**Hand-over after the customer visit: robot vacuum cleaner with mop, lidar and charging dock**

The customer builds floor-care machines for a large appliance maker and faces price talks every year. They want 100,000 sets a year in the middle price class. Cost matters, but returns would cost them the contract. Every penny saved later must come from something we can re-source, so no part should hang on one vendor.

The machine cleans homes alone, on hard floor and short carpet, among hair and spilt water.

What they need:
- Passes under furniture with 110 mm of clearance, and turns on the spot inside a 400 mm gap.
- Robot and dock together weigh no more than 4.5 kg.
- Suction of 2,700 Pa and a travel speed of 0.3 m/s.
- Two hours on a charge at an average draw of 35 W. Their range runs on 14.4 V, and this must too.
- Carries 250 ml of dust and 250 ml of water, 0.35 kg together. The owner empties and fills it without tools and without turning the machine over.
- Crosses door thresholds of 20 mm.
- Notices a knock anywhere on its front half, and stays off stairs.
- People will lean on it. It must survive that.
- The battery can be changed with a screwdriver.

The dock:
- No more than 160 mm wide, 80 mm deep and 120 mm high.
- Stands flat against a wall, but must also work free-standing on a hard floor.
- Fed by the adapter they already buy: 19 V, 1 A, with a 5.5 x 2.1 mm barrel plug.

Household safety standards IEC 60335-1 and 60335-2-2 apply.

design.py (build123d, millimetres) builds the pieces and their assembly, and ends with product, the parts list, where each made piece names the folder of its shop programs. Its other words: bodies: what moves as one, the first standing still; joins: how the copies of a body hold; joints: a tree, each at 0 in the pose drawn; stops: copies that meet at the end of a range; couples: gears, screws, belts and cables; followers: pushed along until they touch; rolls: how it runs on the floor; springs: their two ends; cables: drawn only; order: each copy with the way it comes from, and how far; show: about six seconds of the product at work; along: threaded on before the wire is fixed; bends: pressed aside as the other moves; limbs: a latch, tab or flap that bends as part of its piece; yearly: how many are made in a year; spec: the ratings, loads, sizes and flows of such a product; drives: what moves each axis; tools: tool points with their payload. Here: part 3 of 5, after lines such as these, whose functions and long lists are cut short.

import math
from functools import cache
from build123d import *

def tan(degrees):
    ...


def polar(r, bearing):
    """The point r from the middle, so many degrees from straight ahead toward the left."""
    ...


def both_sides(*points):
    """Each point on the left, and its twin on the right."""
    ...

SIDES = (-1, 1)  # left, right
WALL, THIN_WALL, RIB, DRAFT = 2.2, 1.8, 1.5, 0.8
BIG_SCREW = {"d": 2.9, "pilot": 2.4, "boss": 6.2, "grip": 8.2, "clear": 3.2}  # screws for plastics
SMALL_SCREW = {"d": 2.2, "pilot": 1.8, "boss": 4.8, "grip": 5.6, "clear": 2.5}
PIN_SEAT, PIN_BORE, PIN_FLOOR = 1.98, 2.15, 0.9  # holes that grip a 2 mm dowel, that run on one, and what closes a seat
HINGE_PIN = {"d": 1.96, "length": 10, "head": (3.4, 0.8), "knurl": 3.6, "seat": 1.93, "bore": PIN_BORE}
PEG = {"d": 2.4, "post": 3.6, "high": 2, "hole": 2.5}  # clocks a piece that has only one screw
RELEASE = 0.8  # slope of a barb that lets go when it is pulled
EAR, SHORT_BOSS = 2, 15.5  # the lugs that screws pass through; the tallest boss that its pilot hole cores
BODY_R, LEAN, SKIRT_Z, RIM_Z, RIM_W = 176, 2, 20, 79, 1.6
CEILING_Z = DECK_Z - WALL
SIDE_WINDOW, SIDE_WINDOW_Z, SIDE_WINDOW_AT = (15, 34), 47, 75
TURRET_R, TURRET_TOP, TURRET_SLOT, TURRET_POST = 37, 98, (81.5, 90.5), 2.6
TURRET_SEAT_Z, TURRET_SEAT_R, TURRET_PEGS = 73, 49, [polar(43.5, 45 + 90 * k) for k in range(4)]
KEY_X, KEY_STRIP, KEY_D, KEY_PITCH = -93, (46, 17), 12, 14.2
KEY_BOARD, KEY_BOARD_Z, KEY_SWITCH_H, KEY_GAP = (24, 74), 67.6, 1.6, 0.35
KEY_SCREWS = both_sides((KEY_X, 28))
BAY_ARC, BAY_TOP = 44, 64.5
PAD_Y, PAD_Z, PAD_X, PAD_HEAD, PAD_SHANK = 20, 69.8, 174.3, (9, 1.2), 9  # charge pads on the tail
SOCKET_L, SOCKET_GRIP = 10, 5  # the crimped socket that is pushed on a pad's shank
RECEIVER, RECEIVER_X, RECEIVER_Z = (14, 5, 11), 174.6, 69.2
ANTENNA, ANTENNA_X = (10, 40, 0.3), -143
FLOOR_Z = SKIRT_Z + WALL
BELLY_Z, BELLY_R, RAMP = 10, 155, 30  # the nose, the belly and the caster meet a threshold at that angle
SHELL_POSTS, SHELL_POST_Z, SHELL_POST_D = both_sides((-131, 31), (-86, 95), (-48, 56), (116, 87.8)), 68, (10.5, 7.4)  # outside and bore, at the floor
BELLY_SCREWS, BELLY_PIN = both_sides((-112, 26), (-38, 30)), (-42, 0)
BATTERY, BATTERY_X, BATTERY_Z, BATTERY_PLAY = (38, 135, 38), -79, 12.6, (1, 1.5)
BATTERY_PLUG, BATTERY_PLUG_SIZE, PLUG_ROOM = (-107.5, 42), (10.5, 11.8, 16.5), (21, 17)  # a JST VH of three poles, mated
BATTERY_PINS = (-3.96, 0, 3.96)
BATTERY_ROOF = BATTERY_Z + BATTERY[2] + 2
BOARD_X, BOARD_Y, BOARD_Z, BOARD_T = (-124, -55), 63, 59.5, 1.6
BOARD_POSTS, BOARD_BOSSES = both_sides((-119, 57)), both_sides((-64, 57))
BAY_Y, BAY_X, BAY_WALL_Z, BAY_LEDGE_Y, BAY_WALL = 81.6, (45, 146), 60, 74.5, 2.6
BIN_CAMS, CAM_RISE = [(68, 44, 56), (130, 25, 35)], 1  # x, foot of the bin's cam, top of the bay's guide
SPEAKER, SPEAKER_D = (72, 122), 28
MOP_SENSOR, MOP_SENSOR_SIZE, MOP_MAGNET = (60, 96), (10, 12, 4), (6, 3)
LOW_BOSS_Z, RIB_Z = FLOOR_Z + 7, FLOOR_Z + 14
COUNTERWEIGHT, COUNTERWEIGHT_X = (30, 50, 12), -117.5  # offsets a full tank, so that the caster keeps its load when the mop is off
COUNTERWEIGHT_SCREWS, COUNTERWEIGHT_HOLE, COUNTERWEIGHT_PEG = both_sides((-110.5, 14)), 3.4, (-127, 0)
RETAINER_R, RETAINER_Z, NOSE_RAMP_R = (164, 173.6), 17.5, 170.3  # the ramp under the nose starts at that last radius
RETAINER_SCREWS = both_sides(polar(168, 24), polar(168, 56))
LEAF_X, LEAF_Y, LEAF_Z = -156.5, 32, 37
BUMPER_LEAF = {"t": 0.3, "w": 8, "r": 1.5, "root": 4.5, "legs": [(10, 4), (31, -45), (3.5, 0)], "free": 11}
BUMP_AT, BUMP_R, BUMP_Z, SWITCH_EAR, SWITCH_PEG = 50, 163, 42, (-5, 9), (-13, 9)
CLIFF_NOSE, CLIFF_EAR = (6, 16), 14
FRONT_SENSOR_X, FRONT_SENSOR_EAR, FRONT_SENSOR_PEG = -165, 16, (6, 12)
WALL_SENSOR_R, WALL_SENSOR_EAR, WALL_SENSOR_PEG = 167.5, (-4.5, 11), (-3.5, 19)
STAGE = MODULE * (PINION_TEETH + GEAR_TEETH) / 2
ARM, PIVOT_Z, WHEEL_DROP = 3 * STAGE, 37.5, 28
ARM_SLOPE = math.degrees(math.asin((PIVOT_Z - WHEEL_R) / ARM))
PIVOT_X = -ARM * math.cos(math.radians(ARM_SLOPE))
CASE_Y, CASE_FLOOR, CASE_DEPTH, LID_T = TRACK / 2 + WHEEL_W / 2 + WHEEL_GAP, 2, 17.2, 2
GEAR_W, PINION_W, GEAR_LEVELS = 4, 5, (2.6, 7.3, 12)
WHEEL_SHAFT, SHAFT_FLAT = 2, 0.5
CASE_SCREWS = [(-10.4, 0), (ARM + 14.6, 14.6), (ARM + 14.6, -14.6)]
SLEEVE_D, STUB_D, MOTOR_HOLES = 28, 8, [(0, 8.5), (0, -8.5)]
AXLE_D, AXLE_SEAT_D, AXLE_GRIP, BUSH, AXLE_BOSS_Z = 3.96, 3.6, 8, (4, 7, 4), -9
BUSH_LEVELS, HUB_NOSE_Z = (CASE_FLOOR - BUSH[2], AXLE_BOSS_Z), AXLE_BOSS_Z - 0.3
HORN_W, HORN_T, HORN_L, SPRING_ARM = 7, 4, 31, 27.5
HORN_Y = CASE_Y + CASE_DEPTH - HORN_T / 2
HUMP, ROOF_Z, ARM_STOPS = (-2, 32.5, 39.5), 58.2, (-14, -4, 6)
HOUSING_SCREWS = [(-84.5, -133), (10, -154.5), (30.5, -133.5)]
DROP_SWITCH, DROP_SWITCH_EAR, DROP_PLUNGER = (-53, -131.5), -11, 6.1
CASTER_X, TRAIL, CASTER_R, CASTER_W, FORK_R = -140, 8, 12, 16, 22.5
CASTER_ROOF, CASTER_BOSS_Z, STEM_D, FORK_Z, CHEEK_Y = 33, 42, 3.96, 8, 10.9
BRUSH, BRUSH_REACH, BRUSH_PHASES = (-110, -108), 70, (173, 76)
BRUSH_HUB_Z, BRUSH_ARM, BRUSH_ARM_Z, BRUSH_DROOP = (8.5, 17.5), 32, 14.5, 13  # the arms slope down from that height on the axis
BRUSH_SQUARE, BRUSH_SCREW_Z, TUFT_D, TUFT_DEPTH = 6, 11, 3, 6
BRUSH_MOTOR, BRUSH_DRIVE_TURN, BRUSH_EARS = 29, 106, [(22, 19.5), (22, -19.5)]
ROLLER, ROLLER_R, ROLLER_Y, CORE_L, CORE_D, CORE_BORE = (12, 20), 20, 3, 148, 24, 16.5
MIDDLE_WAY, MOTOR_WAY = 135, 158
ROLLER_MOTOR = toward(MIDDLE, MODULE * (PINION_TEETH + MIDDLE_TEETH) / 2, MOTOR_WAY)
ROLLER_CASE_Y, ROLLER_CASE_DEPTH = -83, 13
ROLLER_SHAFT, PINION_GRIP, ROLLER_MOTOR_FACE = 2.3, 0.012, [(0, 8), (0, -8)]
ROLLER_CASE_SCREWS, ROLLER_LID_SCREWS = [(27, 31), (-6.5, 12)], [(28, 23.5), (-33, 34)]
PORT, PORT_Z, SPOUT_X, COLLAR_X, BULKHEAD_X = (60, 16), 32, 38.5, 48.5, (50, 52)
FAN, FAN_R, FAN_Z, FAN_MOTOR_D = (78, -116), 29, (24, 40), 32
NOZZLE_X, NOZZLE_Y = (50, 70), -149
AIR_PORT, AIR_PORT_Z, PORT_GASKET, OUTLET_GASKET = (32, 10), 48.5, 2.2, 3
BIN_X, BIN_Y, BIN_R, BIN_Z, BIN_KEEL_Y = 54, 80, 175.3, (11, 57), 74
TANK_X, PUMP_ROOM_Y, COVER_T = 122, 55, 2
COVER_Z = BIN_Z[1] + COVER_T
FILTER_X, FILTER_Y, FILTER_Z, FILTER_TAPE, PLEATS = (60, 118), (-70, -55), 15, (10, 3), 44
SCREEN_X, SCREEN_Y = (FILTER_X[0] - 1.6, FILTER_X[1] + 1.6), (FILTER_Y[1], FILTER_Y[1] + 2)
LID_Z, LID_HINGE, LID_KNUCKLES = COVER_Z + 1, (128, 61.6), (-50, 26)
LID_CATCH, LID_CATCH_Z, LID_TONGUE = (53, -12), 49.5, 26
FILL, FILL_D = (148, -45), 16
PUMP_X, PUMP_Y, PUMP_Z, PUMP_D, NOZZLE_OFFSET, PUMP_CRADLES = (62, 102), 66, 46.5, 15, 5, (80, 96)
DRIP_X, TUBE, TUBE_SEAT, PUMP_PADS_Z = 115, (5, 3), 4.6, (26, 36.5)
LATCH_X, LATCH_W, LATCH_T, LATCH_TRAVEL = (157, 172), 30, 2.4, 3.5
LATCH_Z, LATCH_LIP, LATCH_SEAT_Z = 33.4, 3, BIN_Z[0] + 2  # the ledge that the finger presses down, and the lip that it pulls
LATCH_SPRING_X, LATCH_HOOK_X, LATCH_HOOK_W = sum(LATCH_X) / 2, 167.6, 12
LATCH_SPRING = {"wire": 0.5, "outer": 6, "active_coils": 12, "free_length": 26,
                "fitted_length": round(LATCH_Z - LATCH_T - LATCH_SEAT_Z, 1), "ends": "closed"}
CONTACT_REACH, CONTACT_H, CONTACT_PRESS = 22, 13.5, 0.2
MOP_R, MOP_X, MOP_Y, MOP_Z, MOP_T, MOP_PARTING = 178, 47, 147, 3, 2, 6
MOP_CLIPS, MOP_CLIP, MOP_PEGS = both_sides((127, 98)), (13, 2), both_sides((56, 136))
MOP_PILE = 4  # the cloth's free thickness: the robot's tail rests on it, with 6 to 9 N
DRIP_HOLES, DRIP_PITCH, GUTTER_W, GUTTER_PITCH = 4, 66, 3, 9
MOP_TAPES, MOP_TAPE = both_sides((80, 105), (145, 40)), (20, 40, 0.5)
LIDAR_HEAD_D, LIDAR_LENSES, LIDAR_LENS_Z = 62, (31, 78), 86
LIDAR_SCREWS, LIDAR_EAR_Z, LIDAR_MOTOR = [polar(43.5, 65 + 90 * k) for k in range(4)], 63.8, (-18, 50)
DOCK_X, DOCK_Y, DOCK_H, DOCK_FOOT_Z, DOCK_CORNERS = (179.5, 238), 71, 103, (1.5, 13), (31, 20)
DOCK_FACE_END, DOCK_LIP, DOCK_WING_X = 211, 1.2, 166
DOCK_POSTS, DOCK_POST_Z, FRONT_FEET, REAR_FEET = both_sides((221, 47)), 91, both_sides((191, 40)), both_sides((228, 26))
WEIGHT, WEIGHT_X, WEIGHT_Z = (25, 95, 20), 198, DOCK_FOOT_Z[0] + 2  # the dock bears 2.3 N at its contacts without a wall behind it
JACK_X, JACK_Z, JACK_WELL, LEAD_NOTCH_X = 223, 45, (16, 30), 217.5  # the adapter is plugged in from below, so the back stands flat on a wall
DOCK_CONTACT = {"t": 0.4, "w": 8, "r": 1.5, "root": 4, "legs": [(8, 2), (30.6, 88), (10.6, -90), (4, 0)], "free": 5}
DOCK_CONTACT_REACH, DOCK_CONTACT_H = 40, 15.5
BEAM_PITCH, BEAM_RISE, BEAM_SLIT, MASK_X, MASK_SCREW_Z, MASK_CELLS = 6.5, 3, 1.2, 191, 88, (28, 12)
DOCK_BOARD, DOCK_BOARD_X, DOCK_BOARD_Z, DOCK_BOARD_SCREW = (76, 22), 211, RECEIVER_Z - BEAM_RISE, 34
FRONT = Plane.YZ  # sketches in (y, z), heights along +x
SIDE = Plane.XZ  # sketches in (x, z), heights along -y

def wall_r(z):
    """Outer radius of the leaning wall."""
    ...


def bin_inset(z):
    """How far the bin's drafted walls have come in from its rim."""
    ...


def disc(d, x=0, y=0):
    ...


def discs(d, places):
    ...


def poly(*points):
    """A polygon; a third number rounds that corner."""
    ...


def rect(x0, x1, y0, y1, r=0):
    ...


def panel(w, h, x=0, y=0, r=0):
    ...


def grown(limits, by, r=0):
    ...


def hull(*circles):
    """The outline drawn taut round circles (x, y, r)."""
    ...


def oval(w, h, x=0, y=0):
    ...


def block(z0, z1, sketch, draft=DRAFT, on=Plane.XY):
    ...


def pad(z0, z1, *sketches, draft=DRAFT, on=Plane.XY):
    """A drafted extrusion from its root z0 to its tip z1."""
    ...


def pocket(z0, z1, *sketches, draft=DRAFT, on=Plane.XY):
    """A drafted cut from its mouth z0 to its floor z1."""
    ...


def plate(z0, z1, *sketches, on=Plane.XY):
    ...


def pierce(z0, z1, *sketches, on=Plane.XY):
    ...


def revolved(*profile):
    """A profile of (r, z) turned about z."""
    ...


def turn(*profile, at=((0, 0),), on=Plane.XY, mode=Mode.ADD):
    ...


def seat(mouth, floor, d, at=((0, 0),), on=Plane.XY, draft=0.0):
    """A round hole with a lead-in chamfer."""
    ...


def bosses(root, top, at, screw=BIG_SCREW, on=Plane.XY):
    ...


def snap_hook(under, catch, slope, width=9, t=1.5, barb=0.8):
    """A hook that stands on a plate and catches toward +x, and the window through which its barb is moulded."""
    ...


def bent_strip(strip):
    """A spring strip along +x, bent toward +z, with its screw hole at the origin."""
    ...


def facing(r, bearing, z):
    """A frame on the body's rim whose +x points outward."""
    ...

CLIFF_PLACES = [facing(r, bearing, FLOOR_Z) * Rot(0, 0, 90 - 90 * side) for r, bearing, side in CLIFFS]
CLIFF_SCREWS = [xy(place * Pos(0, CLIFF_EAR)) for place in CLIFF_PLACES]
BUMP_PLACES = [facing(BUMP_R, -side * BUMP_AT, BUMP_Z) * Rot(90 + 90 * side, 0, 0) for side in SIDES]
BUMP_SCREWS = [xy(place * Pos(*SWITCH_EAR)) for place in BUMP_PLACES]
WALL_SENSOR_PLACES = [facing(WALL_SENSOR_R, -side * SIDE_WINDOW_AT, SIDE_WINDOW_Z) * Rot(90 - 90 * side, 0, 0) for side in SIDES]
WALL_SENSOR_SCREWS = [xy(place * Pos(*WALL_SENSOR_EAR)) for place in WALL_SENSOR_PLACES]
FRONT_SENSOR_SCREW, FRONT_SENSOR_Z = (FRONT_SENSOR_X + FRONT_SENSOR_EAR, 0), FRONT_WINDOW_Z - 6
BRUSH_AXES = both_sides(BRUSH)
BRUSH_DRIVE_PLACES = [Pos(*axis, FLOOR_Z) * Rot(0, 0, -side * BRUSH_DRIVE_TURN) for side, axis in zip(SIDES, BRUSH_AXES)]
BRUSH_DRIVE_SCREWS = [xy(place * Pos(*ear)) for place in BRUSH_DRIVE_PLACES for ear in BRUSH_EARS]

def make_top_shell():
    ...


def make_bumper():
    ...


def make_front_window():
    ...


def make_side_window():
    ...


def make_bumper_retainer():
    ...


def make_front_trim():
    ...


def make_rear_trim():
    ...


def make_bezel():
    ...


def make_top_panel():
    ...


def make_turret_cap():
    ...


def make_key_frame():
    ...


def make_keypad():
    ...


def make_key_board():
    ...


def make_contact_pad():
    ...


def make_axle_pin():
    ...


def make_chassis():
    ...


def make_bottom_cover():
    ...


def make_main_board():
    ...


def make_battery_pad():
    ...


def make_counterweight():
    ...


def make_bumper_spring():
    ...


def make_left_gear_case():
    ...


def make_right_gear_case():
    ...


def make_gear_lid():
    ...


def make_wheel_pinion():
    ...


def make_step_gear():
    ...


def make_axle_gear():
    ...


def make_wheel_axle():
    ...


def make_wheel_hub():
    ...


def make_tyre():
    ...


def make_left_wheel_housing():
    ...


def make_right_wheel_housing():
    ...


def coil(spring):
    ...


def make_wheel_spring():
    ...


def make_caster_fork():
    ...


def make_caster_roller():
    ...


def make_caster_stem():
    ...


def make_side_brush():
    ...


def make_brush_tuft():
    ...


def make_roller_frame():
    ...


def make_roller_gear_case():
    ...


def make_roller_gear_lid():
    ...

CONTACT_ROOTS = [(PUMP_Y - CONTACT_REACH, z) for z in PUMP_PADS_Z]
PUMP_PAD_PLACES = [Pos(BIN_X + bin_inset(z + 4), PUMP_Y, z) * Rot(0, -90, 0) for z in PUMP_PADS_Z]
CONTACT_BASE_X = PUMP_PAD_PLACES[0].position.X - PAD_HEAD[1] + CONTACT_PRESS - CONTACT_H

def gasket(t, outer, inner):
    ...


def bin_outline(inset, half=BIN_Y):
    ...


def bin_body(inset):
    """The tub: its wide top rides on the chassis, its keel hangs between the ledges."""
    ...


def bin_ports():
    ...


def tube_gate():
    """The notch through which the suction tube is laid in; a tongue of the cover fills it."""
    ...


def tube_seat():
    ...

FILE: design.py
def finger_window():
    """The way in to the latch's ledge."""
    return rect(2 - LATCH_W / 2, LATCH_W / 2 - 2, LATCH_Z + LATCH_LIP - LATCH_TRAVEL - 0.3, BIN_Z[1] - LATCH_T, 2)


@cache
def make_dust_bin():
    top, floor, half = BIN_Z[1], BIN_Z[0] + 2, LATCH_W / 2
    guides = [rect(x - 7, x + 7, y - 1.1, y + 1.1) for x in (BIN_X + 2, TANK_X) for y in (FILTER_Y[0] - 1.3, SCREEN_Y[1] + 1.3)]
    middle, fins = sum(FILTER_Y) / 2, [(BIN_X, SCREEN_X[0] - 0.2), (SCREEN_X[1] + 0.2, TANK_X + 1)]
    with BuildPart() as tub:
        # Partitions, filter guides, pump cradles and the latch's tower stand on the floor
        pad(floor, top, rect(TANK_X - 0.4, TANK_X + 2.4, -90, 90), rect(40, TANK_X + 1, PUMP_ROOM_Y - 0.4, PUMP_ROOM_Y + 2.4),
            rect(LATCH_X[0] - 3, 190, -half - 3, half + 3))
        pad(floor, top - 10, *[guide & rect(0, TANK_X + 1, -90, 90) for guide in guides], *[rect(*fin, SCREEN_Y[0] + 0.3, SCREEN_Y[1] + 1.5) for fin in fins])
        pad(floor, top, *[rect(*fin, middle - 1.1, middle + 1.1) for fin in fins], draft=0.6)  # press the filter's foam
        pad(floor, PUMP_Z, *[rect(x - 1.1, x + 1.1, PUMP_ROOM_Y + 1, 90) for x in PUMP_CRADLES])
        add(bin_body(1), mode=Mode.INTERSECT)
        add(bin_body(0) - bin_body(2))
        pad(top, LID_CATCH_Z, rect(LID_CATCH[0] + 0.05, BIN_X + 1, LID_CATCH[1] - 5, LID_CATCH[1] + 5))  # ledge for the lid's catch
        # Two cams push the bin onto its outlet gasket in the last 6 mm of its way; the front one passes over the rear guide
        for x, foot, _ in BIN_CAMS:
            pad(top, foot, poly((x - 8, BIN_Y - 1.8), (x - 8, BIN_Y - 0.1), (x - 1.5, BIN_Y + CAM_RISE), (x + 2, BIN_Y + CAM_RISE), (x + 2, BIN_Y - 1.8)))
        add(block(BIN_X + 4, PUMP_X[1], disc(PUMP_D + 0.1, PUMP_Y, PUMP_Z), 0, FRONT), mode=Mode.SUBTRACT)
        pierce(TANK_X - 1, TANK_X + 3, tube_gate(), tube_seat(), on=FRONT)
        pad(floor, floor + 8, disc(3.5, DRIP_X, PUMP_Y), draft=1)
        pocket(BIN_Z[0], floor + 8, disc(1.6, DRIP_X, PUMP_Y), draft=0.7)
        pierce(BIN_Z[0], floor, disc(3, PUMP_X[0] + 5, PUMP_Y))  # drains the pump's room
        # The latch's guide, open to the rear for a finger
        window = finger_window().bounding_box()
        pocket(top, LATCH_SEAT_Z, rect(LATCH_X[0] - 0.8, LATCH_X[1] + 0.8, -half - 0.8, half + 0.8))
        pocket(top, window.min.Y, rect(LATCH_X[1] - 2, 180, window.min.X - 0.3, window.max.X + 0.3))
        pad(LATCH_SEAT_Z, LATCH_SEAT_Z + 4, disc(4, LATCH_SPRING_X), draft=5)
        add(bin_ports(), mode=Mode.SUBTRACT)
    return tub.part


def dust_mouth(by=0.0):
    return grown((BIN_X + 4, TANK_X - 2, 4 - BIN_Y, PUMP_ROOM_Y - 2), by, 2 + by)


def knuckle(r=2.3):
    return disc(2 * r, *LID_HINGE)


def hinge_holes(d):
    return [block(-LID_KNUCKLES[0] - 4, 200, knuckle(d / 2), 0, SIDE), block(-LID_KNUCKLES[1] + 4, -200, knuckle(d / 2), 0, SIDE)]


@cache
def make_tank_cover():
    top, (x, z) = BIN_Z[1], LID_HINGE
    cheek = hull((x, z, 2.3), (x, z - 20, 4)) & rect(0, 200, COVER_Z - 0.5, 70)
    with BuildPart() as cover:
        plate(top, COVER_Z, bin_outline(0) - dust_mouth())
        for side in SIDES:  # tongues that locate it for welding
            plate(top, top - 1.5, (bin_outline(2.15) - bin_outline(3.4)) & rect(TANK_X + 2.2, 200, side * (LATCH_W / 2 + 4), side * 90))
        tongue = block(TANK_X - 1, TANK_X + 3, tube_gate() - tube_seat(), 0, FRONT)  # squeezes the suction tube all round
        add(tongue & block(top, PUMP_Z, panel(1.7, 20, TANK_X + 1, PUMP_Y)))
        for y, side in zip(LID_KNUCKLES, SIDES):
            add(block(-100, 100, cheek, 0, SIDE) & block(COVER_Z - 0.5, 70, panel(20, 4, x, y + side * 5.1), 1))
        add(hinge_holes(HINGE_PIN["seat"]), mode=Mode.SUBTRACT)
        pierce(top, COVER_Z, disc(FILL_D, *FILL), rect(LATCH_HOOK_X - 0.15, LATCH_X[1] + 0.2, -LATCH_HOOK_W / 2 - 0.3, LATCH_HOOK_W / 2 + 0.3))
    return cover.part


def lid_hook():
    """The tab that hangs from the lid's front edge; its sloped barb draws the lid down, and a thumb bends it forward."""
    top = LID_Z + COVER_T
    return [Pos(*LID_CATCH, top) * Rot(180, 0, 0) * solid for solid in snap_hook(0, top - LID_CATCH_Z, 0.7, t=1.4)]


@cache
def make_dust_lid():
    (x, z), (hook, window), top = LID_HINGE, lid_hook(), LID_Z + COVER_T
    arm = knuckle() + rect(TANK_X - 2, x, LID_Z, LID_Z + COVER_T)
    with BuildPart() as lid:
        plate(LID_Z, top, dust_mouth(4))
        pierce(-100, 100, poly((BIN_X, z), (BIN_X + 3, top), (BIN_X, top)), on=SIDE)  # leads in under the shell's ribs
        plate(LID_Z, top, rect(LID_CATCH[0] - 3.5, BIN_X + 4, LID_CATCH[1] - LID_TONGUE / 2, LID_CATCH[1] + LID_TONGUE / 2, 1))
        add(hook)
        add(window, mode=Mode.SUBTRACT)
        for y in LID_KNUCKLES:
            plate(-y - 2.9, -y + 2.9, arm, on=SIDE)
        add(hinge_holes(HINGE_PIN["bore"]), mode=Mode.SUBTRACT)
    return lid.part


@cache
def make_lid_gasket():
    return gasket(1.5, dust_mouth(3.6), dust_mouth() - rect(0, 200, FILTER_Y[0], SCREEN_Y[1]))


@cache
def make_outlet_gasket():
    return gasket(OUTLET_GASKET, panel(AIR_PORT[0] + 7, AIR_PORT[1] + 6.6, r=4), panel(*AIR_PORT, r=2))


@cache
def make_inlet_flap():
    with BuildPart() as flap:
        plate(0, 0.5, rect(-PORT[0] / 2 - 2, PORT[0] / 2 + 2, -PORT[1] - 3, 5, 2))
    return flap.part


@cache
def make_fill_plug():
    r = FILL_D / 2
    with BuildPart() as plug:
        turn((0, 2.2), (r + 3, 2.2, 0.8), (r + 3, 0), (r + 0.1, 0), (r + 0.1, -COVER_T), (r + 0.5, -COVER_T - 0.5), (r - 0.5, -5), (r - 2, -5), (r - 2, 0), (0, 0))
        plate(0.7, 2.2, oval(8, 16, 0, -r - 2))  # pull tab
        pierce(0, 2.2, disc(2.8))  # for the valve that lets air into the tank
    return plug.part


@cache
def make_bin_latch():
    """A scoop: a fingertip in it presses the ledge down, which frees the hook, and draws the bin out by the lip."""
    (front, back), top, tip, under = LATCH_X, BIN_Z[1], BAY_TOP + 1.6, LATCH_Z - LATCH_T
    scoop = poly((front + LATCH_T, LATCH_Z, 2), (back - LATCH_T, LATCH_Z, 0.6), (back - LATCH_T, LATCH_Z + LATCH_LIP), (180, LATCH_Z + LATCH_LIP),
                 (180, top - LATCH_T), (front + LATCH_T, top - LATCH_T, 2))
    section = rect(front, back, LATCH_SEAT_Z + LATCH_TRAVEL, top) - scoop - rect(front + LATCH_T, back - LATCH_T, 0, under, 1)
    hook = poly((LATCH_HOOK_X, top - 1), (back, top - 1), (back, tip), (back - 1, tip), (LATCH_HOOK_X, BAY_TOP - 0.4))
    with BuildPart() as latch:
        for side in SIDES:
            pad(0, side * LATCH_W / 2, section, on=SIDE)
            pad(0, side * LATCH_HOOK_W / 2, hook, on=SIDE)
        pad(under + 0.2, under - 3, disc(3.6, LATCH_SPRING_X), draft=5)
    return latch.part


@cache
def make_latch_spring():
    return coil(LATCH_SPRING)


def fascia_cone(out):
    z0, z1 = SKIRT_Z - 2, BAY_TOP + 2
    return revolved((0, z0), (BIN_R - bin_inset(z0) + out, z0), (BIN_R - bin_inset(z1) + out, z1), (0, z1))


@cache
def make_bin_fascia():
    half = -polar(BODY_R, BAY_ARC)[1] - 0.9
    with BuildPart() as fascia:
        add(fascia_cone(WALL) - fascia_cone(0))
        add(block(BAY_TOP - 0.3, SKIRT_Z + 0.3, rect(110, 180, -half, half)), mode=Mode.INTERSECT)
        pierce(170, 180, finger_window(), on=FRONT)
    return fascia.part


def water_tube(*points):
    with BuildPart() as tube:
        with BuildLine():
            path = FilletPolyline(*points, radius=7)
        with BuildSketch(Plane(points[0], z_dir=path % 0)):
            Circle(TUBE[0] / 2)
            Circle(TUBE[1] / 2, mode=Mode.SUBTRACT)
        sweep()
    return tube.part


@cache
def make_suction_tube():
    z = PUMP_Z + NOZZLE_OFFSET
    return water_tube((PUMP_X[1] + 0.5, PUMP_Y, z), (TANK_X + 12, PUMP_Y, z), (TANK_X + 12, PUMP_Y, BIN_Z[0] + 4))


@cache
def make_drip_tube():
    z = PUMP_Z - NOZZLE_OFFSET
    return water_tube((PUMP_X[1] + 0.5, PUMP_Y, z), (DRIP_X, PUMP_Y, z), (DRIP_X, PUMP_Y, BIN_Z[0] + 4))


# ---------------------------------------------------------------- mop
def mop_outline(inset):
    outline = (disc(2 * (MOP_R - inset)) & rect(MOP_X + inset, 200, inset - MOP_Y, MOP_Y - inset)).face()
    corners = outline.vertices().filter_by(lambda v: abs(v.Y) > MOP_Y - inset - 1)
    return outline.fillet_2d(10 - inset, corners)


def mop_hooks():
    hook, window = snap_hook(MOP_Z, FLOOR_Z - 0.05, RELEASE, *MOP_CLIP)
    places = [Pos(x, y) * Rot(0, 0, math.copysign(90, y)) for x, y in MOP_CLIPS]
    return [place * hook for place in places], [place * window for place in places]


DRIP_YS = [(k - (DRIP_HOLES - 1) / 2) * DRIP_PITCH for k in range(DRIP_HOLES)]


def gutter(by):
    """From the cup under the nozzle it forks twice, so the way to each hole is equally long."""
    first, second, third = (DRIP_X - k * GUTTER_PITCH for k in range(3))
    runs = [(first, first, 0, PUMP_Y), (second, first, 0, 0), (second, second, -DRIP_PITCH, DRIP_PITCH)]
    runs += [(third, second, side * DRIP_PITCH, side * DRIP_PITCH) for side in SIDES] + [(third, third, *DRIP_YS[k:k + 2]) for k in (0, 2)]
    return panel(6 + 2 * by, 12 + 2 * by, DRIP_X, PUMP_Y) + [grown(run, GUTTER_W / 2 + by) for run in runs]


@cache
def make_mop_plate():
    floor, (hooks, windows) = MOP_Z + MOP_T, mop_hooks()
    with BuildPart() as tray:
        pad(MOP_PARTING, MOP_Z, mop_outline(0), draft=30)
        pad(MOP_PARTING, SKIRT_Z, mop_outline(0))
        pocket(SKIRT_Z, floor, mop_outline(THIN_WALL), draft=2)
        pocket(SKIRT_Z, BIN_Z[0] - 1, rect(0, 200, -BAY_Y - 2, BAY_Y + 2), draft=10)  # lets the bin pass
        # Gutter, the magnet's post, pegs, clips and seats for the hook tape
        pad(floor, BIN_Z[0] - 1, gutter(RIB) - gutter(0))
        pierce(MOP_Z, floor, *discs(2, [(DRIP_X - 2 * GUTTER_PITCH, y) for y in DRIP_YS]))
        pad(floor, SKIRT_Z - 0.5, disc(MOP_MAGNET[0] + 3, *MOP_SENSOR))
        pocket(SKIRT_Z - 0.5, floor, disc(MOP_MAGNET[0] - 0.8, *MOP_SENSOR))
        seat(SKIRT_Z - 0.5, SKIRT_Z - 0.5 - MOP_MAGNET[1], MOP_MAGNET[0] + 0.1, [MOP_SENSOR])
        pad(floor, FLOOR_Z, *discs(4.4, MOP_PEGS))
        add(hooks)
        add(windows, mode=Mode.SUBTRACT)
        pierce(MOP_Z, MOP_Z + 2 * MOP_TAPE[2], *[panel(MOP_TAPE[0] + 0.6, MOP_TAPE[1] + 0.6, *place) for place in MOP_TAPES])
    return tray.part


@cache
def make_mop_cloth():
    with BuildPart() as cloth:
        plate(0, MOP_PILE, mop_outline(THIN_WALL))
    return cloth.part


# ---------------------------------------------------------------- dock
def dock_outline(inset):
    (front, back), (big, small), y = DOCK_X, DOCK_CORNERS, DOCK_Y - inset
    return poly((front + inset, -y, big - inset), (back - inset, -y, small - inset), (back - inset, y, small - inset), (front + inset, y, big - inset))


def dock_tower(inset, top=DOCK_H):
    return block(DOCK_FOOT_Z[1], top, dock_outline(inset))


def dock_lean(z):
    return (z - DOCK_FOOT_Z[1]) * tan(DRAFT)


def foot_outline(inset):
    y, r = DOCK_Y + 0.2 - inset, DOCK_CORNERS[1] - inset
    back = DOCK_X[1] + 0.2 - inset
    return poly((DOCK_WING_X + inset, -y), (back, -y, r), (back, y, r), (DOCK_WING_X + inset, y)) - disc(2 * (DOCK_X[0] - 0.5 + inset))


@cache
def make_dock_foot():
    low, top = DOCK_FOOT_Z
    with BuildPart() as foot:
        pad(low, top, foot_outline(0))
        pocket(low, top - WALL, foot_outline(2))
        plate(top, top + 1.5, (dock_outline(0) - dock_outline(DOCK_LIP)) & rect(0, DOCK_FACE_END - 0.5, -80, 80))
        # Spigot for the shell, its two screw towers and the seats of the feet
        plate(top, top + 2.5, (dock_outline(WALL + 0.2) - dock_outline(WALL + 1.7)) & rect(DOCK_FACE_END + 2, 300, -80, 80))
        pad(top, DOCK_POST_Z, *discs(13, DOCK_POSTS), draft=1)
        pocket(top - WALL, DOCK_POST_Z - EAR, *discs(9.4, DOCK_POSTS), draft=1)
        pierce(DOCK_POST_Z - EAR, DOCK_POST_Z, *discs(BIG_SCREW["clear"], DOCK_POSTS))
        pad(top - WALL, low, *discs(10.6, REAR_FEET))
        pocket(top, low + 1.8, *discs(7, REAR_FEET))
        # Pocket for the weight, well for the adapter's plug and notch for its lead
        pad(top - WALL, low, panel(WEIGHT[0] + 4.7, WEIGHT[1] + 4.7, WEIGHT_X, 0, 2))
        pocket(top, WEIGHT_Z, panel(WEIGHT[0] + 0.7, WEIGHT[1] + 0.7, WEIGHT_X))
        pad(top, JACK_Z + WALL, panel(JACK_WELL[0] + 4, JACK_WELL[1] + 4, JACK_X, 0, 7))
        pocket(top - WALL, JACK_Z, panel(*JACK_WELL, JACK_X, 0, 5))
        pierce(JACK_Z, JACK_Z + WALL, disc(8.2, JACK_X))
        pocket(low, low + 5, panel(6, 10, LEAD_NOTCH_X, DOCK_Y), draft=3)
    return foot.part


@cache
def make_dock_weight():
    with BuildPart() as bar:
        plate(0, WEIGHT[2], panel(*WEIGHT[:2]))
    return bar.part


@cache
def make_dock_shell():
    top, under = DOCK_FOOT_Z[1], DOCK_H - WALL
    with BuildPart() as shell:
        add(dock_tower(0))
        fillet(shell.edges().group_by(Axis.Z)[-1], 0.8)
        add(dock_tower(WALL, under), mode=Mode.SUBTRACT)
        front = block(top, under, rect(100, DOCK_FACE_END + 1.2, -100, 100))
        add(front & dock_tower(DOCK_LIP, under), mode=Mode.SUBTRACT)
        add(front & block(top, under - 1, rect(100, 300, -100, 100), 0), mode=Mode.SUBTRACT)
        bosses(under, DOCK_POST_Z, DOCK_POSTS)
    return shell.part

DOCK_CONTACT_ROOTS = [(side * PAD_Y, PAD_Z - DOCK_CONTACT_REACH) for side in SIDES]
DOCK_CONTACT_X = PAD_X + PAD_HEAD[1] - CONTACT_PRESS + DOCK_CONTACT_H
MASK_SCREWS = [(side * DOCK_BOARD_SCREW, MASK_SCREW_Z) for side in SIDES]
DOCK_BOARD_SCREWS = [(side * DOCK_BOARD_SCREW, DOCK_BOARD_Z) for side in SIDES]


def dock_face_limits():
    """The face's top, bottom and ends, as its mould draws them."""
    low, high = DOCK_FOOT_Z[1], DOCK_H - WALL - 0.1
    edge = poly((170, low + 0.45), (DOCK_FACE_END + 1.1, low), (DOCK_FACE_END + 1.1 - dock_lean(high), high), (170, high - 0.45))
    return block(-100, 100, edge, 0, SIDE)


@cache
def make_dock_face():
    inner_x = DOCK_X[0] + DOCK_LIP + 2.1
    with BuildPart() as face:
        add(dock_tower(DOCK_LIP + 0.1) - dock_tower(DOCK_LIP + 2.1))
        add(dock_face_limits(), mode=Mode.INTERSECT)
        # Bosses for the beam mask and the contacts, and the contacts' windows
        bosses(inner_x + dock_lean(MASK_SCREW_Z), MASK_X, MASK_SCREWS, SMALL_SCREW, FRONT)
        bosses(inner_x + dock_lean(DOCK_CONTACT_ROOTS[0][1]), DOCK_CONTACT_X - DOCK_CONTACT["t"], DOCK_CONTACT_ROOTS, SMALL_SCREW, FRONT)
        pierce(170, 186, *[panel(DOCK_CONTACT["w"] + 1.5, 10, side * PAD_Y, PAD_Z - 1, 1) for side in SIDES], on=FRONT)
    return face.part


@cache
def make_dock_contact():
    return bent_strip(DOCK_CONTACT)


@cache
def make_beam_mask():
    """A cell for each lamp: the middle beam leaves by a slit, the outer two are cut off at straight ahead and light one side each."""
    back, end, (wide, high), half = MASK_X + RIB, DOCK_BOARD_X - 1, MASK_CELLS, DOCK_BOARD[0] / 2
    divider, inner = BEAM_PITCH / 2 - 0.2, wide / 2 - 1.5
    cells = [(0.6 - divider, divider - 0.6)] + [(side * (divider + 0.6), side * inner) for side in SIDES]
    slits = [(-BEAM_SLIT / 2, BEAM_SLIT / 2)] + [(side * BEAM_PITCH, side * (inner - 0.3)) for side in SIDES]
    lanes = [rect(side * wide / 2, side * (DOCK_BOARD_SCREW - 5), 0, PAD_Z + 8, 2) for side in SIDES]  # for the contacts
    with BuildPart() as mask:
        plate(MASK_X, back, rect(-half, half, DOCK_BOARD_Z - 4, MASK_SCREW_Z + 4, 2) - lanes, on=FRONT)
        pad(back, end, panel(wide, high, 0, RECEIVER_Z), on=FRONT)
        pocket(end, back, *[rect(*cell, RECEIVER_Z - high / 2 + 1.5, RECEIVER_Z + high / 2 - 1.5) for cell in cells], on=FRONT)
        pierce(MASK_X, back, *[rect(*slit, RECEIVER_Z - 4, RECEIVER_Z + 4) for slit in slits], *discs(SMALL_SCREW["clear"], MASK_SCREWS), on=FRONT)
        bosses(back, DOCK_BOARD_X, DOCK_BOARD_SCREWS, {**SMALL_SCREW, "boss": 5.4}, FRONT)
    return mask.part


@cache
def make_dock_board():
    with BuildPart() as board:
        plate(0, BOARD_T, panel(*DOCK_BOARD, r=2))
        pierce(0, BOARD_T, *discs(2.7, [(side * DOCK_BOARD_SCREW, 0) for side in SIDES]))
    return board.part


def pan_screw(d, length, head, high, point):
    with BuildPart() as screw:
        tip = [(0.1 * d, -length), (d / 2, 0.8 * d - length)] if point else [(0.38 * d, -length), (d / 2, 0.12 * d - length)]
        turn((0, -length), *tip, (d / 2, 0), (head / 2, 0), (head / 2, high / 2), (head * 0.31, high), (0, high))
        pierce(high, high * 0.45, panel(head * 0.5, head * 0.12) + panel(head * 0.12, head * 0.5))
    return screw.part


@cache
def make_big_screw(length=9.5):
    return pan_screw(BIG_SCREW["d"], length, 5.5, 2.4, True)


@cache
def make_small_screw():
    return pan_screw(SMALL_SCREW["d"], 6.5, 4.2, 1.8, True)


@cache
def make_machine_screw(d, length):
    return pan_screw(d, length, {2.5: 5, 3: 5.6}[d], {2.5: 2.1, 3: 2.4}[d], False)


@cache
def make_dowel(d, length):
    with BuildPart() as dowel:
        turn((0, 0), (0.4 * d, 0), (d / 2, 0.1 * d), (d / 2, length - 0.1 * d), (0.4 * d, length), (0, length))
    return dowel.part


@cache
def make_ring(inner, outer, high):
    with BuildPart() as ring:
        plate(0, high, disc(outer) - disc(inner))
    return ring.part


@cache
def make_stem_clip():
    with BuildPart() as clip:
        plate(0, 0.6, disc(7) - disc(3.2) - poly((0, -1.35), (4, -1.9), (4, 1.9), (0, 1.35)))
    return clip.part


@cache
def make_wheel_motor():
    with BuildPart() as motor:
        turn((1.03, 1.8), (3.1, 1.8), (3.1, 0), (12.2, 0, 0.6), (12.2, -31), (4, -31), (4, -32), (12, -32), (12, -33.2), (1.03, -33.2))
        plate(-33.2, -37, *[panel(12, 3.4, 0, side * 9.2) for side in SIDES])  # socket and Hall sensors of the encoder board
        pierce(0, -4.5, *discs(3, MOTOR_HOLES))
    return motor.part


@cache
def make_wheel_motor_rotor():
    with BuildPart() as rotor:
        turn((0, 8), (0.75, 8), (WHEEL_SHAFT / 2, 7.7), (WHEEL_SHAFT / 2, -33.8), (6.5, -33.8), (6.5, -36.2), (0, -36.2))
        pierce(8, 2, rect(WHEEL_SHAFT / 2 - SHAFT_FLAT, 2, -2, 2))
    return rotor.part


@cache
def make_roller_motor():
    with BuildPart() as motor:
        turn((1.18, 2), (5, 2), (5, 0), (13.9, 0, 0.8), (13.9, -38, 0.8), (5, -38), (5, -40.5), (1.18, -40.5))
        plate(-38, -42, *[panel(0.6, 3, side * 10.5) for side in SIDES])
        pierce(0, -4.5, *discs(2.5, ROLLER_MOTOR_FACE))
    return motor.part


@cache
def make_roller_motor_rotor():
    with BuildPart() as rotor:
        turn((0, 12.6), (0.9, 12.6), (ROLLER_SHAFT / 2, 12.3), (ROLLER_SHAFT / 2, -40.7), (2, -40.7), (2, -41.3), (0, -41.3))
    return rotor.part


@cache
def make_brush_drive():
    ear = LOW_BOSS_Z - FLOOR_Z
    with BuildPart() as drive:
        plate(0, 12, hull((0, 0, 13), (BRUSH_MOTOR, 0, 15)))
        plate(ear, ear + EAR, hull(*[(*place, 3.8) for place in BRUSH_EARS]))
        turn((0, 12), (14, 12), (14, 29, 1), (3, 29), (3, 30.5), (0, 30.5), at=[(BRUSH_MOTOR, 0)])
        plate(0, -4.2, disc(14))
        pierce(-4.2, 9, disc(8.1))
        pierce(ear, ear + EAR, *discs(BIG_SCREW["clear"], BRUSH_EARS))
    return drive.part


@cache
def make_brush_drive_shaft():
    with BuildPart() as shaft:
        plate(BRUSH_HUB_Z[1] + 0.1, FLOOR_Z + 8.8, disc(8))
        plate(BRUSH_SCREW_Z + 1.5, BRUSH_HUB_Z[1] + 0.1, panel(BRUSH_SQUARE, BRUSH_SQUARE, r=0.8))
        pierce(BRUSH_SCREW_Z, BRUSH_SCREW_Z + 10, disc(3))
    return shaft.part


@cache
def make_fan():
    low, high = FAN_Z
    x0, x1, y = NOZZLE_X[0] - FAN[0], NOZZLE_X[1] - FAN[0], NOZZLE_Y - FAN[1]
    with BuildPart() as fan:
        plate(low, high, disc(2 * FAN_R) + rect(x0, x1, y, 0))
        plate(BELLY_Z + 3.5, low, disc(FAN_MOTOR_D))
        plate(low + 2, low + 8, rect(FAN_R - 2, FAN_R + 5, -2, 8))  # socket
        pierce(low + 1.5, high - 1.5, disc(2 * FAN_R - 3) + rect(x0 + 1.5, x1 - 1.5, y, 0))
        pierce(high - 1.5, high, disc(25))
        pierce(BELLY_Z + 5, low + 1.5, disc(3.1))
    return fan.part


@cache
def make_fan_impeller():
    low, high = FAN_Z[0] + 2.2, FAN_Z[1] - 2.2
    with BuildPart() as impeller:
        turn((0, BELLY_Z + 5.2), (1.5, BELLY_Z + 5.2), (1.5, low), (23, low), (23, low + 1), (5, low + 1), (2, low + 6), (0, low + 6))
        plate(high - 1, high, disc(46) - disc(24))
        plate(low + 1, high - 1, *[Rot(0, 0, 40 * k) * Pos(11, 0) * Rot(0, 0, 55) * rect(0, 14, -0.4, 0.4) for k in range(9)])
    return impeller.part


@cache
def make_lidar_base():
    top = TURRET_SEAT_Z - WALL
    with BuildPart() as base:
        plate(56, top, disc(72))
        plate(top - 8, top, hull((0, 0, 30), (*LIDAR_MOTOR, 13)))
        plate(LIDAR_EAR_Z - EAR, LIDAR_EAR_Z, *[hull((0, 0, 12), (*screw, 3.8)) for screw in LIDAR_SCREWS])
        plate(48, top - 8, disc(24.4, *LIDAR_MOTOR))  # the belt's motor
        plate(top, 78, disc(66))
        plate(57, 62, rect(-40, -34, -3, 9))  # socket
        pierce(60, 78, disc(25.1))
        pierce(LIDAR_EAR_Z - EAR, LIDAR_EAR_Z, *discs(BIG_SCREW["clear"], LIDAR_SCREWS))
    return base.part


def lens_places():
    return [facing(LIDAR_HEAD_D / 2, bearing, LIDAR_LENS_Z) for bearing in LIDAR_LENSES]


@cache
def make_lidar_head():
    r = LIDAR_HEAD_D / 2
    with BuildPart() as head:
        turn((0, 60.2), (12.5, 60.2), (12.5, 78.5), (r, 78.5), (r, TURRET_TOP - 4, 1.5), (0, TURRET_TOP - 4))
        add([place * block(1, -6, disc(12), 0, FRONT) for place in lens_places()], mode=Mode.SUBTRACT)
    return head.part


@cache
def make_lidar_lens():
    with BuildPart() as lens:
        turn((0, -6), (5.97, -6), (5.97, -0.7), (4.5, -0.7), (4.5, -1.5), (0, -0.8), on=FRONT)
    return lens.part


@cache
def make_battery():
    with BuildPart() as pack:
        plate(-BATTERY[1] / 2, BATTERY[1] / 2, rect(-BATTERY[0] / 2, BATTERY[0] / 2, 0, BATTERY[2], 8), on=SIDE)
    return pack.part


@cache
def make_filter():
    (x0, x1), (y0, y1), low, high = FILTER_X, FILTER_Y, FILTER_Z, COVER_Z
    folds = [(x0 + 1.5 + k * (x1 - x0 - 3) / PLEATS, y0 + 0.5 if k % 2 else y1 - 2.5) for k in range(PLEATS + 1)]
    with BuildPart() as cartridge:
        plate(-y0, -y1, rect(x0, x1, low, high) - rect(x0 + 2, x1 - 2, low + 2, high - 2), on=SIDE)
        plate(low + 2, high - 2, poly(*folds, *[(x, y + 2) for x, y in reversed(folds)]))
    return cartridge.part


@cache
def make_filter_screen():
    (x0, x1), (y0, y1), low = SCREEN_X, SCREEN_Y, BIN_Z[0] + 2
    with BuildPart() as screen:
        plate(-y0, -y1, rect(x0, x1, low, COVER_Z), on=SIDE)
        pierce(-y0, 0.3 - y1, rect(x0 + 3, x1 - 3, low + 3, COVER_Z - 2, 1), on=SIDE)  # leaves the mesh
    return screen.part


@cache
def make_vent_valve():
    with BuildPart() as valve:
        turn((0.8, 0.6), (2.5, 0.6), (2.5, 0), (1.5, 0), (1.5, -3), (0.3, -6), (0, -6), (0, -5), (0.8, -3))
    return valve.part


@cache
def make_filter_seal():
    (x0, x1), (wide, thick), middle = FILTER_X, FILTER_TAPE, sum(FILTER_Y) / 2
    with BuildPart() as tape:
        plate(-middle - wide / 2, -middle + wide / 2, rect(x0 - thick, x1 + thick, FILTER_Z - thick, COVER_Z) - rect(x0, x1, FILTER_Z, COVER_Z + 1), on=SIDE)
    return tape.part


@cache
def make_pump():
    nozzles = [(PUMP_Y, PUMP_Z + side * NOZZLE_OFFSET) for side in SIDES]
    with BuildPart() as pump:
        plate(*PUMP_X, disc(PUMP_D, PUMP_Y, PUMP_Z), on=FRONT)
        plate(PUMP_X[1], PUMP_X[1] + 5, *discs(3.2, nozzles), on=FRONT)
        pierce(PUMP_X[1] + 5, PUMP_X[1] - 4, *discs(1.8, nozzles), on=FRONT)
        pierce(PUMP_X[1] - 4, PUMP_X[1] - 7, disc(PUMP_D - 2, PUMP_Y, PUMP_Z), on=FRONT)
    return pump.part


@cache
def make_cliff_sensor():
    ear = LOW_BOSS_Z - FLOOR_Z
    with BuildPart() as sensor:
        plate(0, ear + EAR, panel(9, 20, r=1))
        plate(0, -WALL, panel(*CLIFF_NOSE, r=1))
        plate(ear, ear + EAR, hull((0, 5, 3.8), (0, CLIFF_EAR, 3.8)) - disc(BIG_SCREW["clear"], 0, CLIFF_EAR))
        pierce(-WALL, -1, *discs(4, [(0, -4), (0, 4)]))
    return sensor.part


@cache
def make_front_sensor():
    with BuildPart() as sensor:
        plate(0, 12, rect(0, 10, -16, 16, 1))
        plate(0, EAR, hull((6, 0, 3.8), (FRONT_SENSOR_EAR, 0, 3.8)) - disc(BIG_SCREW["clear"], FRONT_SENSOR_EAR))
        pierce(0, 2, *discs(5, [(y, 6) for y in (-10, 0, 10)]), on=FRONT)
        pierce(0, PEG["high"] + 0.5, disc(PEG["hole"], *FRONT_SENSOR_PEG))
    return sensor.part


@cache
def make_wall_sensor():
    x, y = WALL_SENSOR_EAR
    with BuildPart() as sensor:
        plate(-13, 13, rect(-9, 0, -5.5, 5.5, 1))
        plate(-EAR / 2, EAR / 2, hull((x, 0, 3.6), (x, y, 3.6), (*WALL_SENSOR_PEG, 2.6)))
        pierce(-EAR / 2, EAR / 2, disc(BIG_SCREW["clear"], x, y), disc(PEG["hole"], *WALL_SENSOR_PEG))
        pierce(0, -2, *discs(6, [(0, -7), (0, 7)]), on=FRONT)
    return sensor.part


@cache
def make_bump_switch():
    x, y = SWITCH_EAR
    with BuildPart() as switch:
        plate(-3.5, 3.5, rect(-12, 2, -4.5, 4.5, 0.5))
        plate(-EAR / 2, EAR / 2, hull((x, 0, 3.6), (x, y, 3.6), (*SWITCH_PEG, 2.6)))
        pierce(-EAR / 2, EAR / 2, disc(BIG_SCREW["clear"], x, y), disc(PEG["hole"], *SWITCH_PEG))
        pierce(2, -9.5, disc(3.1), on=FRONT)
    return switch.part


@cache
def make_plunger(inside, outside):
    with BuildPart() as plunger:
        turn((0, -inside), (1.5, -inside), (1.5, outside, 1.3), (0, outside))
    return plunger.part


@cache
def make_drop_switch():
    with BuildPart() as switch:
        plate(0, 9, panel(12, 7, r=0.5))
        plate(6, 6 + EAR, hull((0, 0, 3), (DROP_SWITCH_EAR, 0, 3)) - disc(SMALL_SCREW["clear"], DROP_SWITCH_EAR))
        pierce(0, 8.2, disc(3.1))
    return switch.part


@cache
def make_dock_receiver():
    """Two eyes at the ends of two tunnels: the divider between them gives the beacon's bearing."""
    wide, high, long = RECEIVER
    with BuildPart() as receiver:
        plate(-long, 0, oval(wide, high), on=FRONT)
        plate(-3.8, -2.8, oval(wide + 1.6, high + 0.8), on=FRONT)
        pierce(0, 3 - long, *[panel(5, high - 1.6, side * 3.1, 0, 1) for side in SIDES], on=FRONT)
    return receiver.part


@cache
def make_pad_socket():
    with BuildPart() as socket:
        turn((1.49, 0), (1.9, 0), (1.9, -SOCKET_GRIP - 1), (1.2, -SOCKET_GRIP - 2), (1.2, -SOCKET_L), (0.7, -SOCKET_L), (0.7, -SOCKET_GRIP - 1.5), (1.49, -SOCKET_GRIP - 0.5))
    return socket.part


@cache
def make_battery_plug():
    wide, long, high = BATTERY_PLUG_SIZE
    with BuildPart() as plug:
        plate(0, -3.2, panel(wide - 2, long))  # header
        plate(0, 3.7, *[panel(1.14, 1.14, 0, y) for y in BATTERY_PINS])
        plate(-3.2, -high, panel(wide - 2, long, r=0.5))
        plate(-6, -high, rect(0, wide / 2 + 1, -2.5, 2.5))  # latch
    return plug.part


@cache
def make_antenna():
    with BuildPart() as foil:
        plate(0, -ANTENNA[2], panel(*ANTENNA[:2], r=1))
    return foil.part


@cache
def make_mop_sensor():
    with BuildPart() as sensor:
        plate(0, MOP_SENSOR_SIZE[2], panel(*MOP_SENSOR_SIZE[:2], r=0.5))
    return sensor.part


@cache
def make_mop_magnet():
    with BuildPart() as magnet:
        plate(0, MOP_MAGNET[1], disc(MOP_MAGNET[0]))
    return magnet.part


@cache
def make_speaker():
    with BuildPart() as speaker:
        turn((SPEAKER_D / 2 - 1.5, 0), (SPEAKER_D / 2, 0), (SPEAKER_D / 2, 2.5), (8, 4), (8, 7), (0, 7), (0, 2))
    return speaker.part


@cache
def make_tape():
    with BuildPart() as tape:
        plate(0, MOP_TAPE[2], panel(*MOP_TAPE[:2]))
    return tape.part


@cache
def make_dock_jack():
    with BuildPart() as jack:
        turn((0, -13), (3.25, -13), (3.25, -8), (4, -8), (4, 0), (5, 0), (5, 2), (2.85, 2), (2.85, -7), (1, -7), (1, 1), (0, 1))  # 5.5 x 2.1 barrel
    return jack.part


@cache
def make_jack_nut():
    with BuildPart() as nut:
        with BuildSketch():
            RegularPolygon(6.5, 6, major_radius=False)
            Circle(4, mode=Mode.SUBTRACT)
        extrude(amount=4)
    return nut.part


@cache
def make_rubber_foot():
    with BuildPart() as foot:
        turn((0, 0), (5, 0), (4.2, -DOCK_FOOT_Z[0]), (0, -DOCK_FOOT_Z[0]))
    return foot.part


# ---------------------------------------------------------------- frames of the moving groups
def frame_at(origin, x, z):
    return Plane(origin, x_dir=x, z_dir=z).location


def standing(places, z, down=False):
    """Screws whose heads bear at height z; down: the head is below."""
    return [Pos(x, y, z) * Rot(180 * down, 0, 0) for x, y in places]


ARM_WAY = (math.cos(math.radians(ARM_SLOPE)), 0, -math.sin(math.radians(ARM_SLOPE)))
ARMS = [frame_at((PIVOT_X, side * CASE_Y, PIVOT_Z), ARM_WAY, (0, side, 0)) for side in SIDES]
ROLLER_CASE = frame_at((0, ROLLER_CASE_Y, 0), (1, 0, 0), (0, -1, 0))
ROLLER_AXIS = frame_at((ROLLER[0], ROLLER_Y, ROLLER[1]), (1, 0, 0), (0, -1, 0))
ROLLER_MOTOR_PLACE = ROLLER_CASE * Pos(*ROLLER_MOTOR) * Rot(0, 0, MOTOR_WAY - 180)
BRUSHES = [Pos(*axis) * Rot(0, 0, phase) for axis, phase in zip(BRUSH_AXES, BRUSH_PHASES)]
CASTER_AXLE = frame_at((CASTER_X - TRAIL, 0, CASTER_R), (1, 0, 0), (0, -1, 0))
LEAVES = [frame_at((LEAF_X, side * LEAF_Y, LEAF_Z), (0, side, 0), (-1, 0, 0)) for side in SIDES]
BIN_CONTACTS = [frame_at((CONTACT_BASE_X, *root), (0, 1, 0), (1, 0, 0)) for root in CONTACT_ROOTS]
DOCK_CONTACTS = [frame_at((DOCK_CONTACT_X, *root), (0, 0, 1), (-1, 0, 0)) for root in DOCK_CONTACT_ROOTS]
DOCK_BOARD_PLACE = frame_at((DOCK_BOARD_X + BOARD_T, 0, DOCK_BOARD_Z), (0, -1, 0), (-1, 0, 0))
JACK = Pos(JACK_X, 0, JACK_Z) * Rot(180, 0, 0)
CHARGE_PAD_PLACES = [Pos(PAD_X, side * PAD_Y, PAD_Z) * Rot(0, 90, 0) for side in SIDES]
SOCKETS = [place * Pos(0, 0, SOCKET_GRIP - PAD_SHANK) for place in CHARGE_PAD_PLACES + PUMP_PAD_PLACES]
FLAP_Z = PORT_Z + PORT[1] / 2 + 1.5
FLAP = frame_at((BIN_X + 2 + bin_inset(FLAP_Z), 0, FLAP_Z), (0, 1, 0), (1, 0, tan(DRAFT)))
DROP_SWITCHES = [Pos(x, y, ROOF_Z + THIN_WALL) for x, y in both_sides(DROP_SWITCH)]
BUMP_PLUNGER = wall_r(BUMP_Z) - WALL - BUMP_R - 0.04
HOUSING_PLACES = [(x, side * -y) for side in SIDES for x, y in HOUSING_SCREWS]
LID_PINS = [frame_at((LID_HINGE[0], y + side * 7.1, LID_HINGE[1]), (1, 0, 0), (0, side, 0)) for y, side in zip(LID_KNUCKLES, SIDES)]
DUCT_GASKET = frame_at((FAN[0], (AIR_PORT_Z - FLOOR_Z) * tan(DRAFT) - BAY_Y - BAY_WALL, AIR_PORT_Z), (1, 0, 0), (0, -1, tan(DRAFT)))
HERE = Location()

if __name__ == "__main__":
    assembly = Compound(children=[
        HERE * make_chassis(),  # Chassis-1
        HERE * make_bottom_cover(),  # Bottom cover-1
        *[place * make_big_screw() for place in standing(BELLY_SCREWS, SKIRT_Z - EAR, True)],  # Cover screw
        HERE * make_top_shell(),  # Top shell-1
        *[place * make_big_screw() for place in standing(SHELL_POSTS, SHELL_POST_Z - EAR, True)],  # Shell screw
        HERE * make_top_panel(),  # Top panel-1
        HERE * make_bezel(),  # Bezel-1
        HERE * make_rear_trim(),  # Rear trim-1
        HERE * make_turret_cap(),  # Turret cap-1
        HERE * make_lidar_base(),  # Lidar base-1
        HERE * make_lidar_head(),  # Lidar head-1
        *[place * make_lidar_lens() for place in lens_places()],  # Lidar lens
        *[place * make_big_screw() for place in standing(LIDAR_SCREWS, LIDAR_EAR_Z - EAR, True)],  # Lidar screw
        HERE * make_key_frame(),  # Key frame-1
        HERE * make_keypad(),  # Keypad-1
        Pos(KEY_X, 0, KEY_BOARD_Z) * make_key_board(),  # Key board-1
        *[place * make_small_screw() for place in standing(KEY_SCREWS, KEY_BOARD_Z, True)],  # Key board screw
        *[place * make_contact_pad() for place in CHARGE_PAD_PLACES],  # Charge pad
        *[place * make_pad_socket() for place in SOCKETS],  # Pad socket
        Pos(RECEIVER_X, 0, RECEIVER_Z) * make_dock_receiver(),  # Docking receiver-1
        Pos(ANTENNA_X, 0, CEILING_Z) * make_antenna(),  # Antenna-1
        HERE * make_bumper(),  # Bumper-1
        HERE * make_front_trim(),  # Front trim-1
        HERE * make_front_window(),  # Front window-1
        *[Rot(0, 0, -side * SIDE_WINDOW_AT) * make_side_window() for side in SIDES],  # Side window
        HERE * make_bumper_retainer(),  # Bumper retainer-1
        *[place * make_small_screw() for place in standing(RETAINER_SCREWS, RETAINER_Z + 1, True)],  # Retainer screw
        *[place * make_bumper_spring() for place in LEAVES],  # Bumper spring
        *[place * Pos(0, 0, BUMPER_LEAF["t"]) * make_small_screw() for place in LEAVES],  # Spring screw
        *[place * make_bump_switch() for place in BUMP_PLACES],  # Bumper switch
        *[place * Rot(0, 90, 0) * make_plunger(5, BUMP_PLUNGER) for place in BUMP_PLACES],  # Bumper switch plunger
        *[place * make_big_screw() for place in standing(BUMP_SCREWS, BUMP_Z + EAR / 2)],  # Bumper switch screw
        *[place * make_cliff_sensor() for place in CLIFF_PLACES],  # Cliff sensor
        *[place * make_big_screw() for place in standing(CLIFF_SCREWS, LOW_BOSS_Z + EAR)],  # Cliff sensor screw
        *[place * make_wall_sensor() for place in WALL_SENSOR_PLACES],  # Wall sensor
        *[place * make_big_screw() for place in standing(WALL_SENSOR_SCREWS, SIDE_WINDOW_Z + EAR / 2)],  # Wall sensor screw
        Pos(FRONT_SENSOR_X, 0, FRONT_SENSOR_Z) * make_front_sensor(),  # Front sensor-1
        Pos(*FRONT_SENSOR_SCREW, FRONT_SENSOR_Z + EAR) * make_big_screw(),  # Front sensor screw-1
        Pos(0, 0, BOARD_Z) * make_main_board(),  # Main board-1
        *[place * make_big_screw() for place in standing(BOARD_POSTS, BOARD_Z + BOARD_T)],  # Front board screw
        *[place * make_small_screw() for place in standing(BOARD_BOSSES, BOARD_Z + BOARD_T)],  # Rear board screw
        Pos(BATTERY_X, 0, BATTERY_Z) * make_battery(),  # Battery-1
        Pos(BATTERY_X, 0, BATTERY_ROOF - 3) * make_battery_pad(),  # Battery pad-1
        Pos(*BATTERY_PLUG, BOARD_Z) * make_battery_plug(),  # Battery plug-1
        Pos(0, 0, RIB_Z) * make_counterweight(),  # Counterweight-1
        *[place * make_big_screw(19) for place in standing(COUNTERWEIGHT_SCREWS, RIB_Z + COUNTERWEIGHT[2])],  # Counterweight screw
        Pos(*SPEAKER, FLOOR_Z) * make_speaker(),  # Speaker-1
        Pos(*MOP_SENSOR, FLOOR_Z) * make_mop_sensor(),  # Mop sensor-1
        ARMS[0] * make_left_gear_case(),  # Left gear case-1
        ARMS[1] * make_right_gear_case(),  # Right gear case-1
        *[arm * make_gear_lid() for arm in ARMS],  # Gear lid
        *[arm * Pos(*at, CASE_DEPTH + LID_T) * make_small_screw() for arm in ARMS for at in CASE_SCREWS],  # Gear lid screw
        *[arm * make_wheel_motor() for arm in ARMS],  # Wheel motor
        *[arm * make_wheel_motor_rotor() for arm in ARMS],  # Wheel motor rotor
        *[arm * Pos(*at, CASE_FLOOR) * make_machine_screw(3, 5) for arm in ARMS for at in MOTOR_HOLES],  # Wheel motor screw
        *[arm * Pos(0, 0, GEAR_LEVELS[0] - 0.4) * make_wheel_pinion() for arm in ARMS],  # Wheel pinion
        *[arm * Pos(k * STAGE, 0, PIN_FLOOR) * make_dowel(2, 18) for arm in ARMS for k in (1, 2)],  # Gear pin
        *[arm * Pos(k * STAGE, 0, GEAR_LEVELS[k - 1]) * make_step_gear() for arm in ARMS for k in (1, 2)],  # Step gear
        *[arm * Pos(ARM, 0, GEAR_LEVELS[2]) * make_axle_gear() for arm in ARMS],  # Axle gear
        *[arm * Pos(ARM, 0, z) * make_ring(*BUSH) for arm in ARMS for z in BUSH_LEVELS],  # Axle bush
        *[arm * Pos(ARM, 0) * make_wheel_axle() for arm in ARMS],  # Wheel axle
        *[arm * Pos(ARM, 0) * make_wheel_hub() for arm in ARMS],  # Wheel hub
        *[arm * Pos(ARM, 0) * make_tyre() for arm in ARMS],  # Tyre
        HERE * make_left_wheel_housing(),  # Left wheel housing-1
        HERE * make_right_wheel_housing(),  # Right wheel housing-1
        *[place * make_big_screw() for place in standing(HOUSING_PLACES, PIVOT_Z + EAR)],  # Housing screw
        *[Pos(PIVOT_X + HORN_W / 2, side * HORN_Y, PIVOT_Z + SPRING_ARM) * Rot(0, 90, 0) * make_wheel_spring() for side in SIDES],  # Wheel spring
        *[place * make_drop_switch() for place in DROP_SWITCHES],  # Drop switch
        *[place * Rot(180, 0, 0) * make_plunger(7.5, DROP_PLUNGER) for place in DROP_SWITCHES],  # Drop switch plunger
        *[place * Pos(DROP_SWITCH_EAR, 0, 6 + EAR) * make_small_screw() for place in DROP_SWITCHES],  # Drop switch screw
        Pos(CASTER_X, 0) * make_caster_fork(),  # Caster fork-1
        Pos(CASTER_X, 0) * make_caster_stem(),  # Caster stem-1
        Pos(CASTER_X, 0, CASTER_BOSS_Z + 0.12) * Rot(0, 0, 90) * make_stem_clip(),  # Stem clip-1
        CASTER_AXLE * make_caster_roller(),  # Caster roller-1
        CASTER_AXLE * Pos(0, 0, CHEEK_Y) * make_axle_pin(),  # Caster axle-1
        *[place * make_brush_drive() for place in BRUSH_DRIVE_PLACES],  # Brush drive
        *[place * make_brush_drive_shaft() for place in BRUSHES],  # Brush drive shaft
        *[place * make_big_screw() for place in standing(BRUSH_DRIVE_SCREWS, LOW_BOSS_Z + EAR)],  # Brush drive screw
        *[place * make_side_brush() for place in BRUSHES],  # Side brush
        *[place * Rot(0, 0, 120 * k) * make_brush_tuft() for place in BRUSHES for k in range(3)],  # Brush tuft
        *[place * make_machine_screw(3, 8) for place in standing(BRUSH_AXES, BRUSH_SCREW_Z, True)],  # Brush screw
        HERE * make_roller_frame(),  # Roller frame-1
        ROLLER_CASE * make_roller_gear_case(),  # Roller gear case-1
        ROLLER_CASE * make_roller_gear_lid(),  # Roller gear lid-1
        *[ROLLER_CASE * Pos(*at, CASE_FLOOR) * make_small_screw() for at in ROLLER_CASE_SCREWS],  # Roller case screw
        *[ROLLER_CASE * Pos(*at, ROLLER_CASE_DEPTH + LID_T) * make_small_screw() for at in ROLLER_LID_SCREWS],  # Roller lid screw
        ROLLER_MOTOR_PLACE * make_roller_motor(),  # Roller motor-1
        ROLLER_MOTOR_PLACE * make_roller_motor_rotor(),  # Roller motor rotor-1
        *[ROLLER_MOTOR_PLACE * Pos(*at, CASE_FLOOR) * make_machine_screw(2.5, 5) for at in ROLLER_MOTOR_FACE],  # Roller motor screw
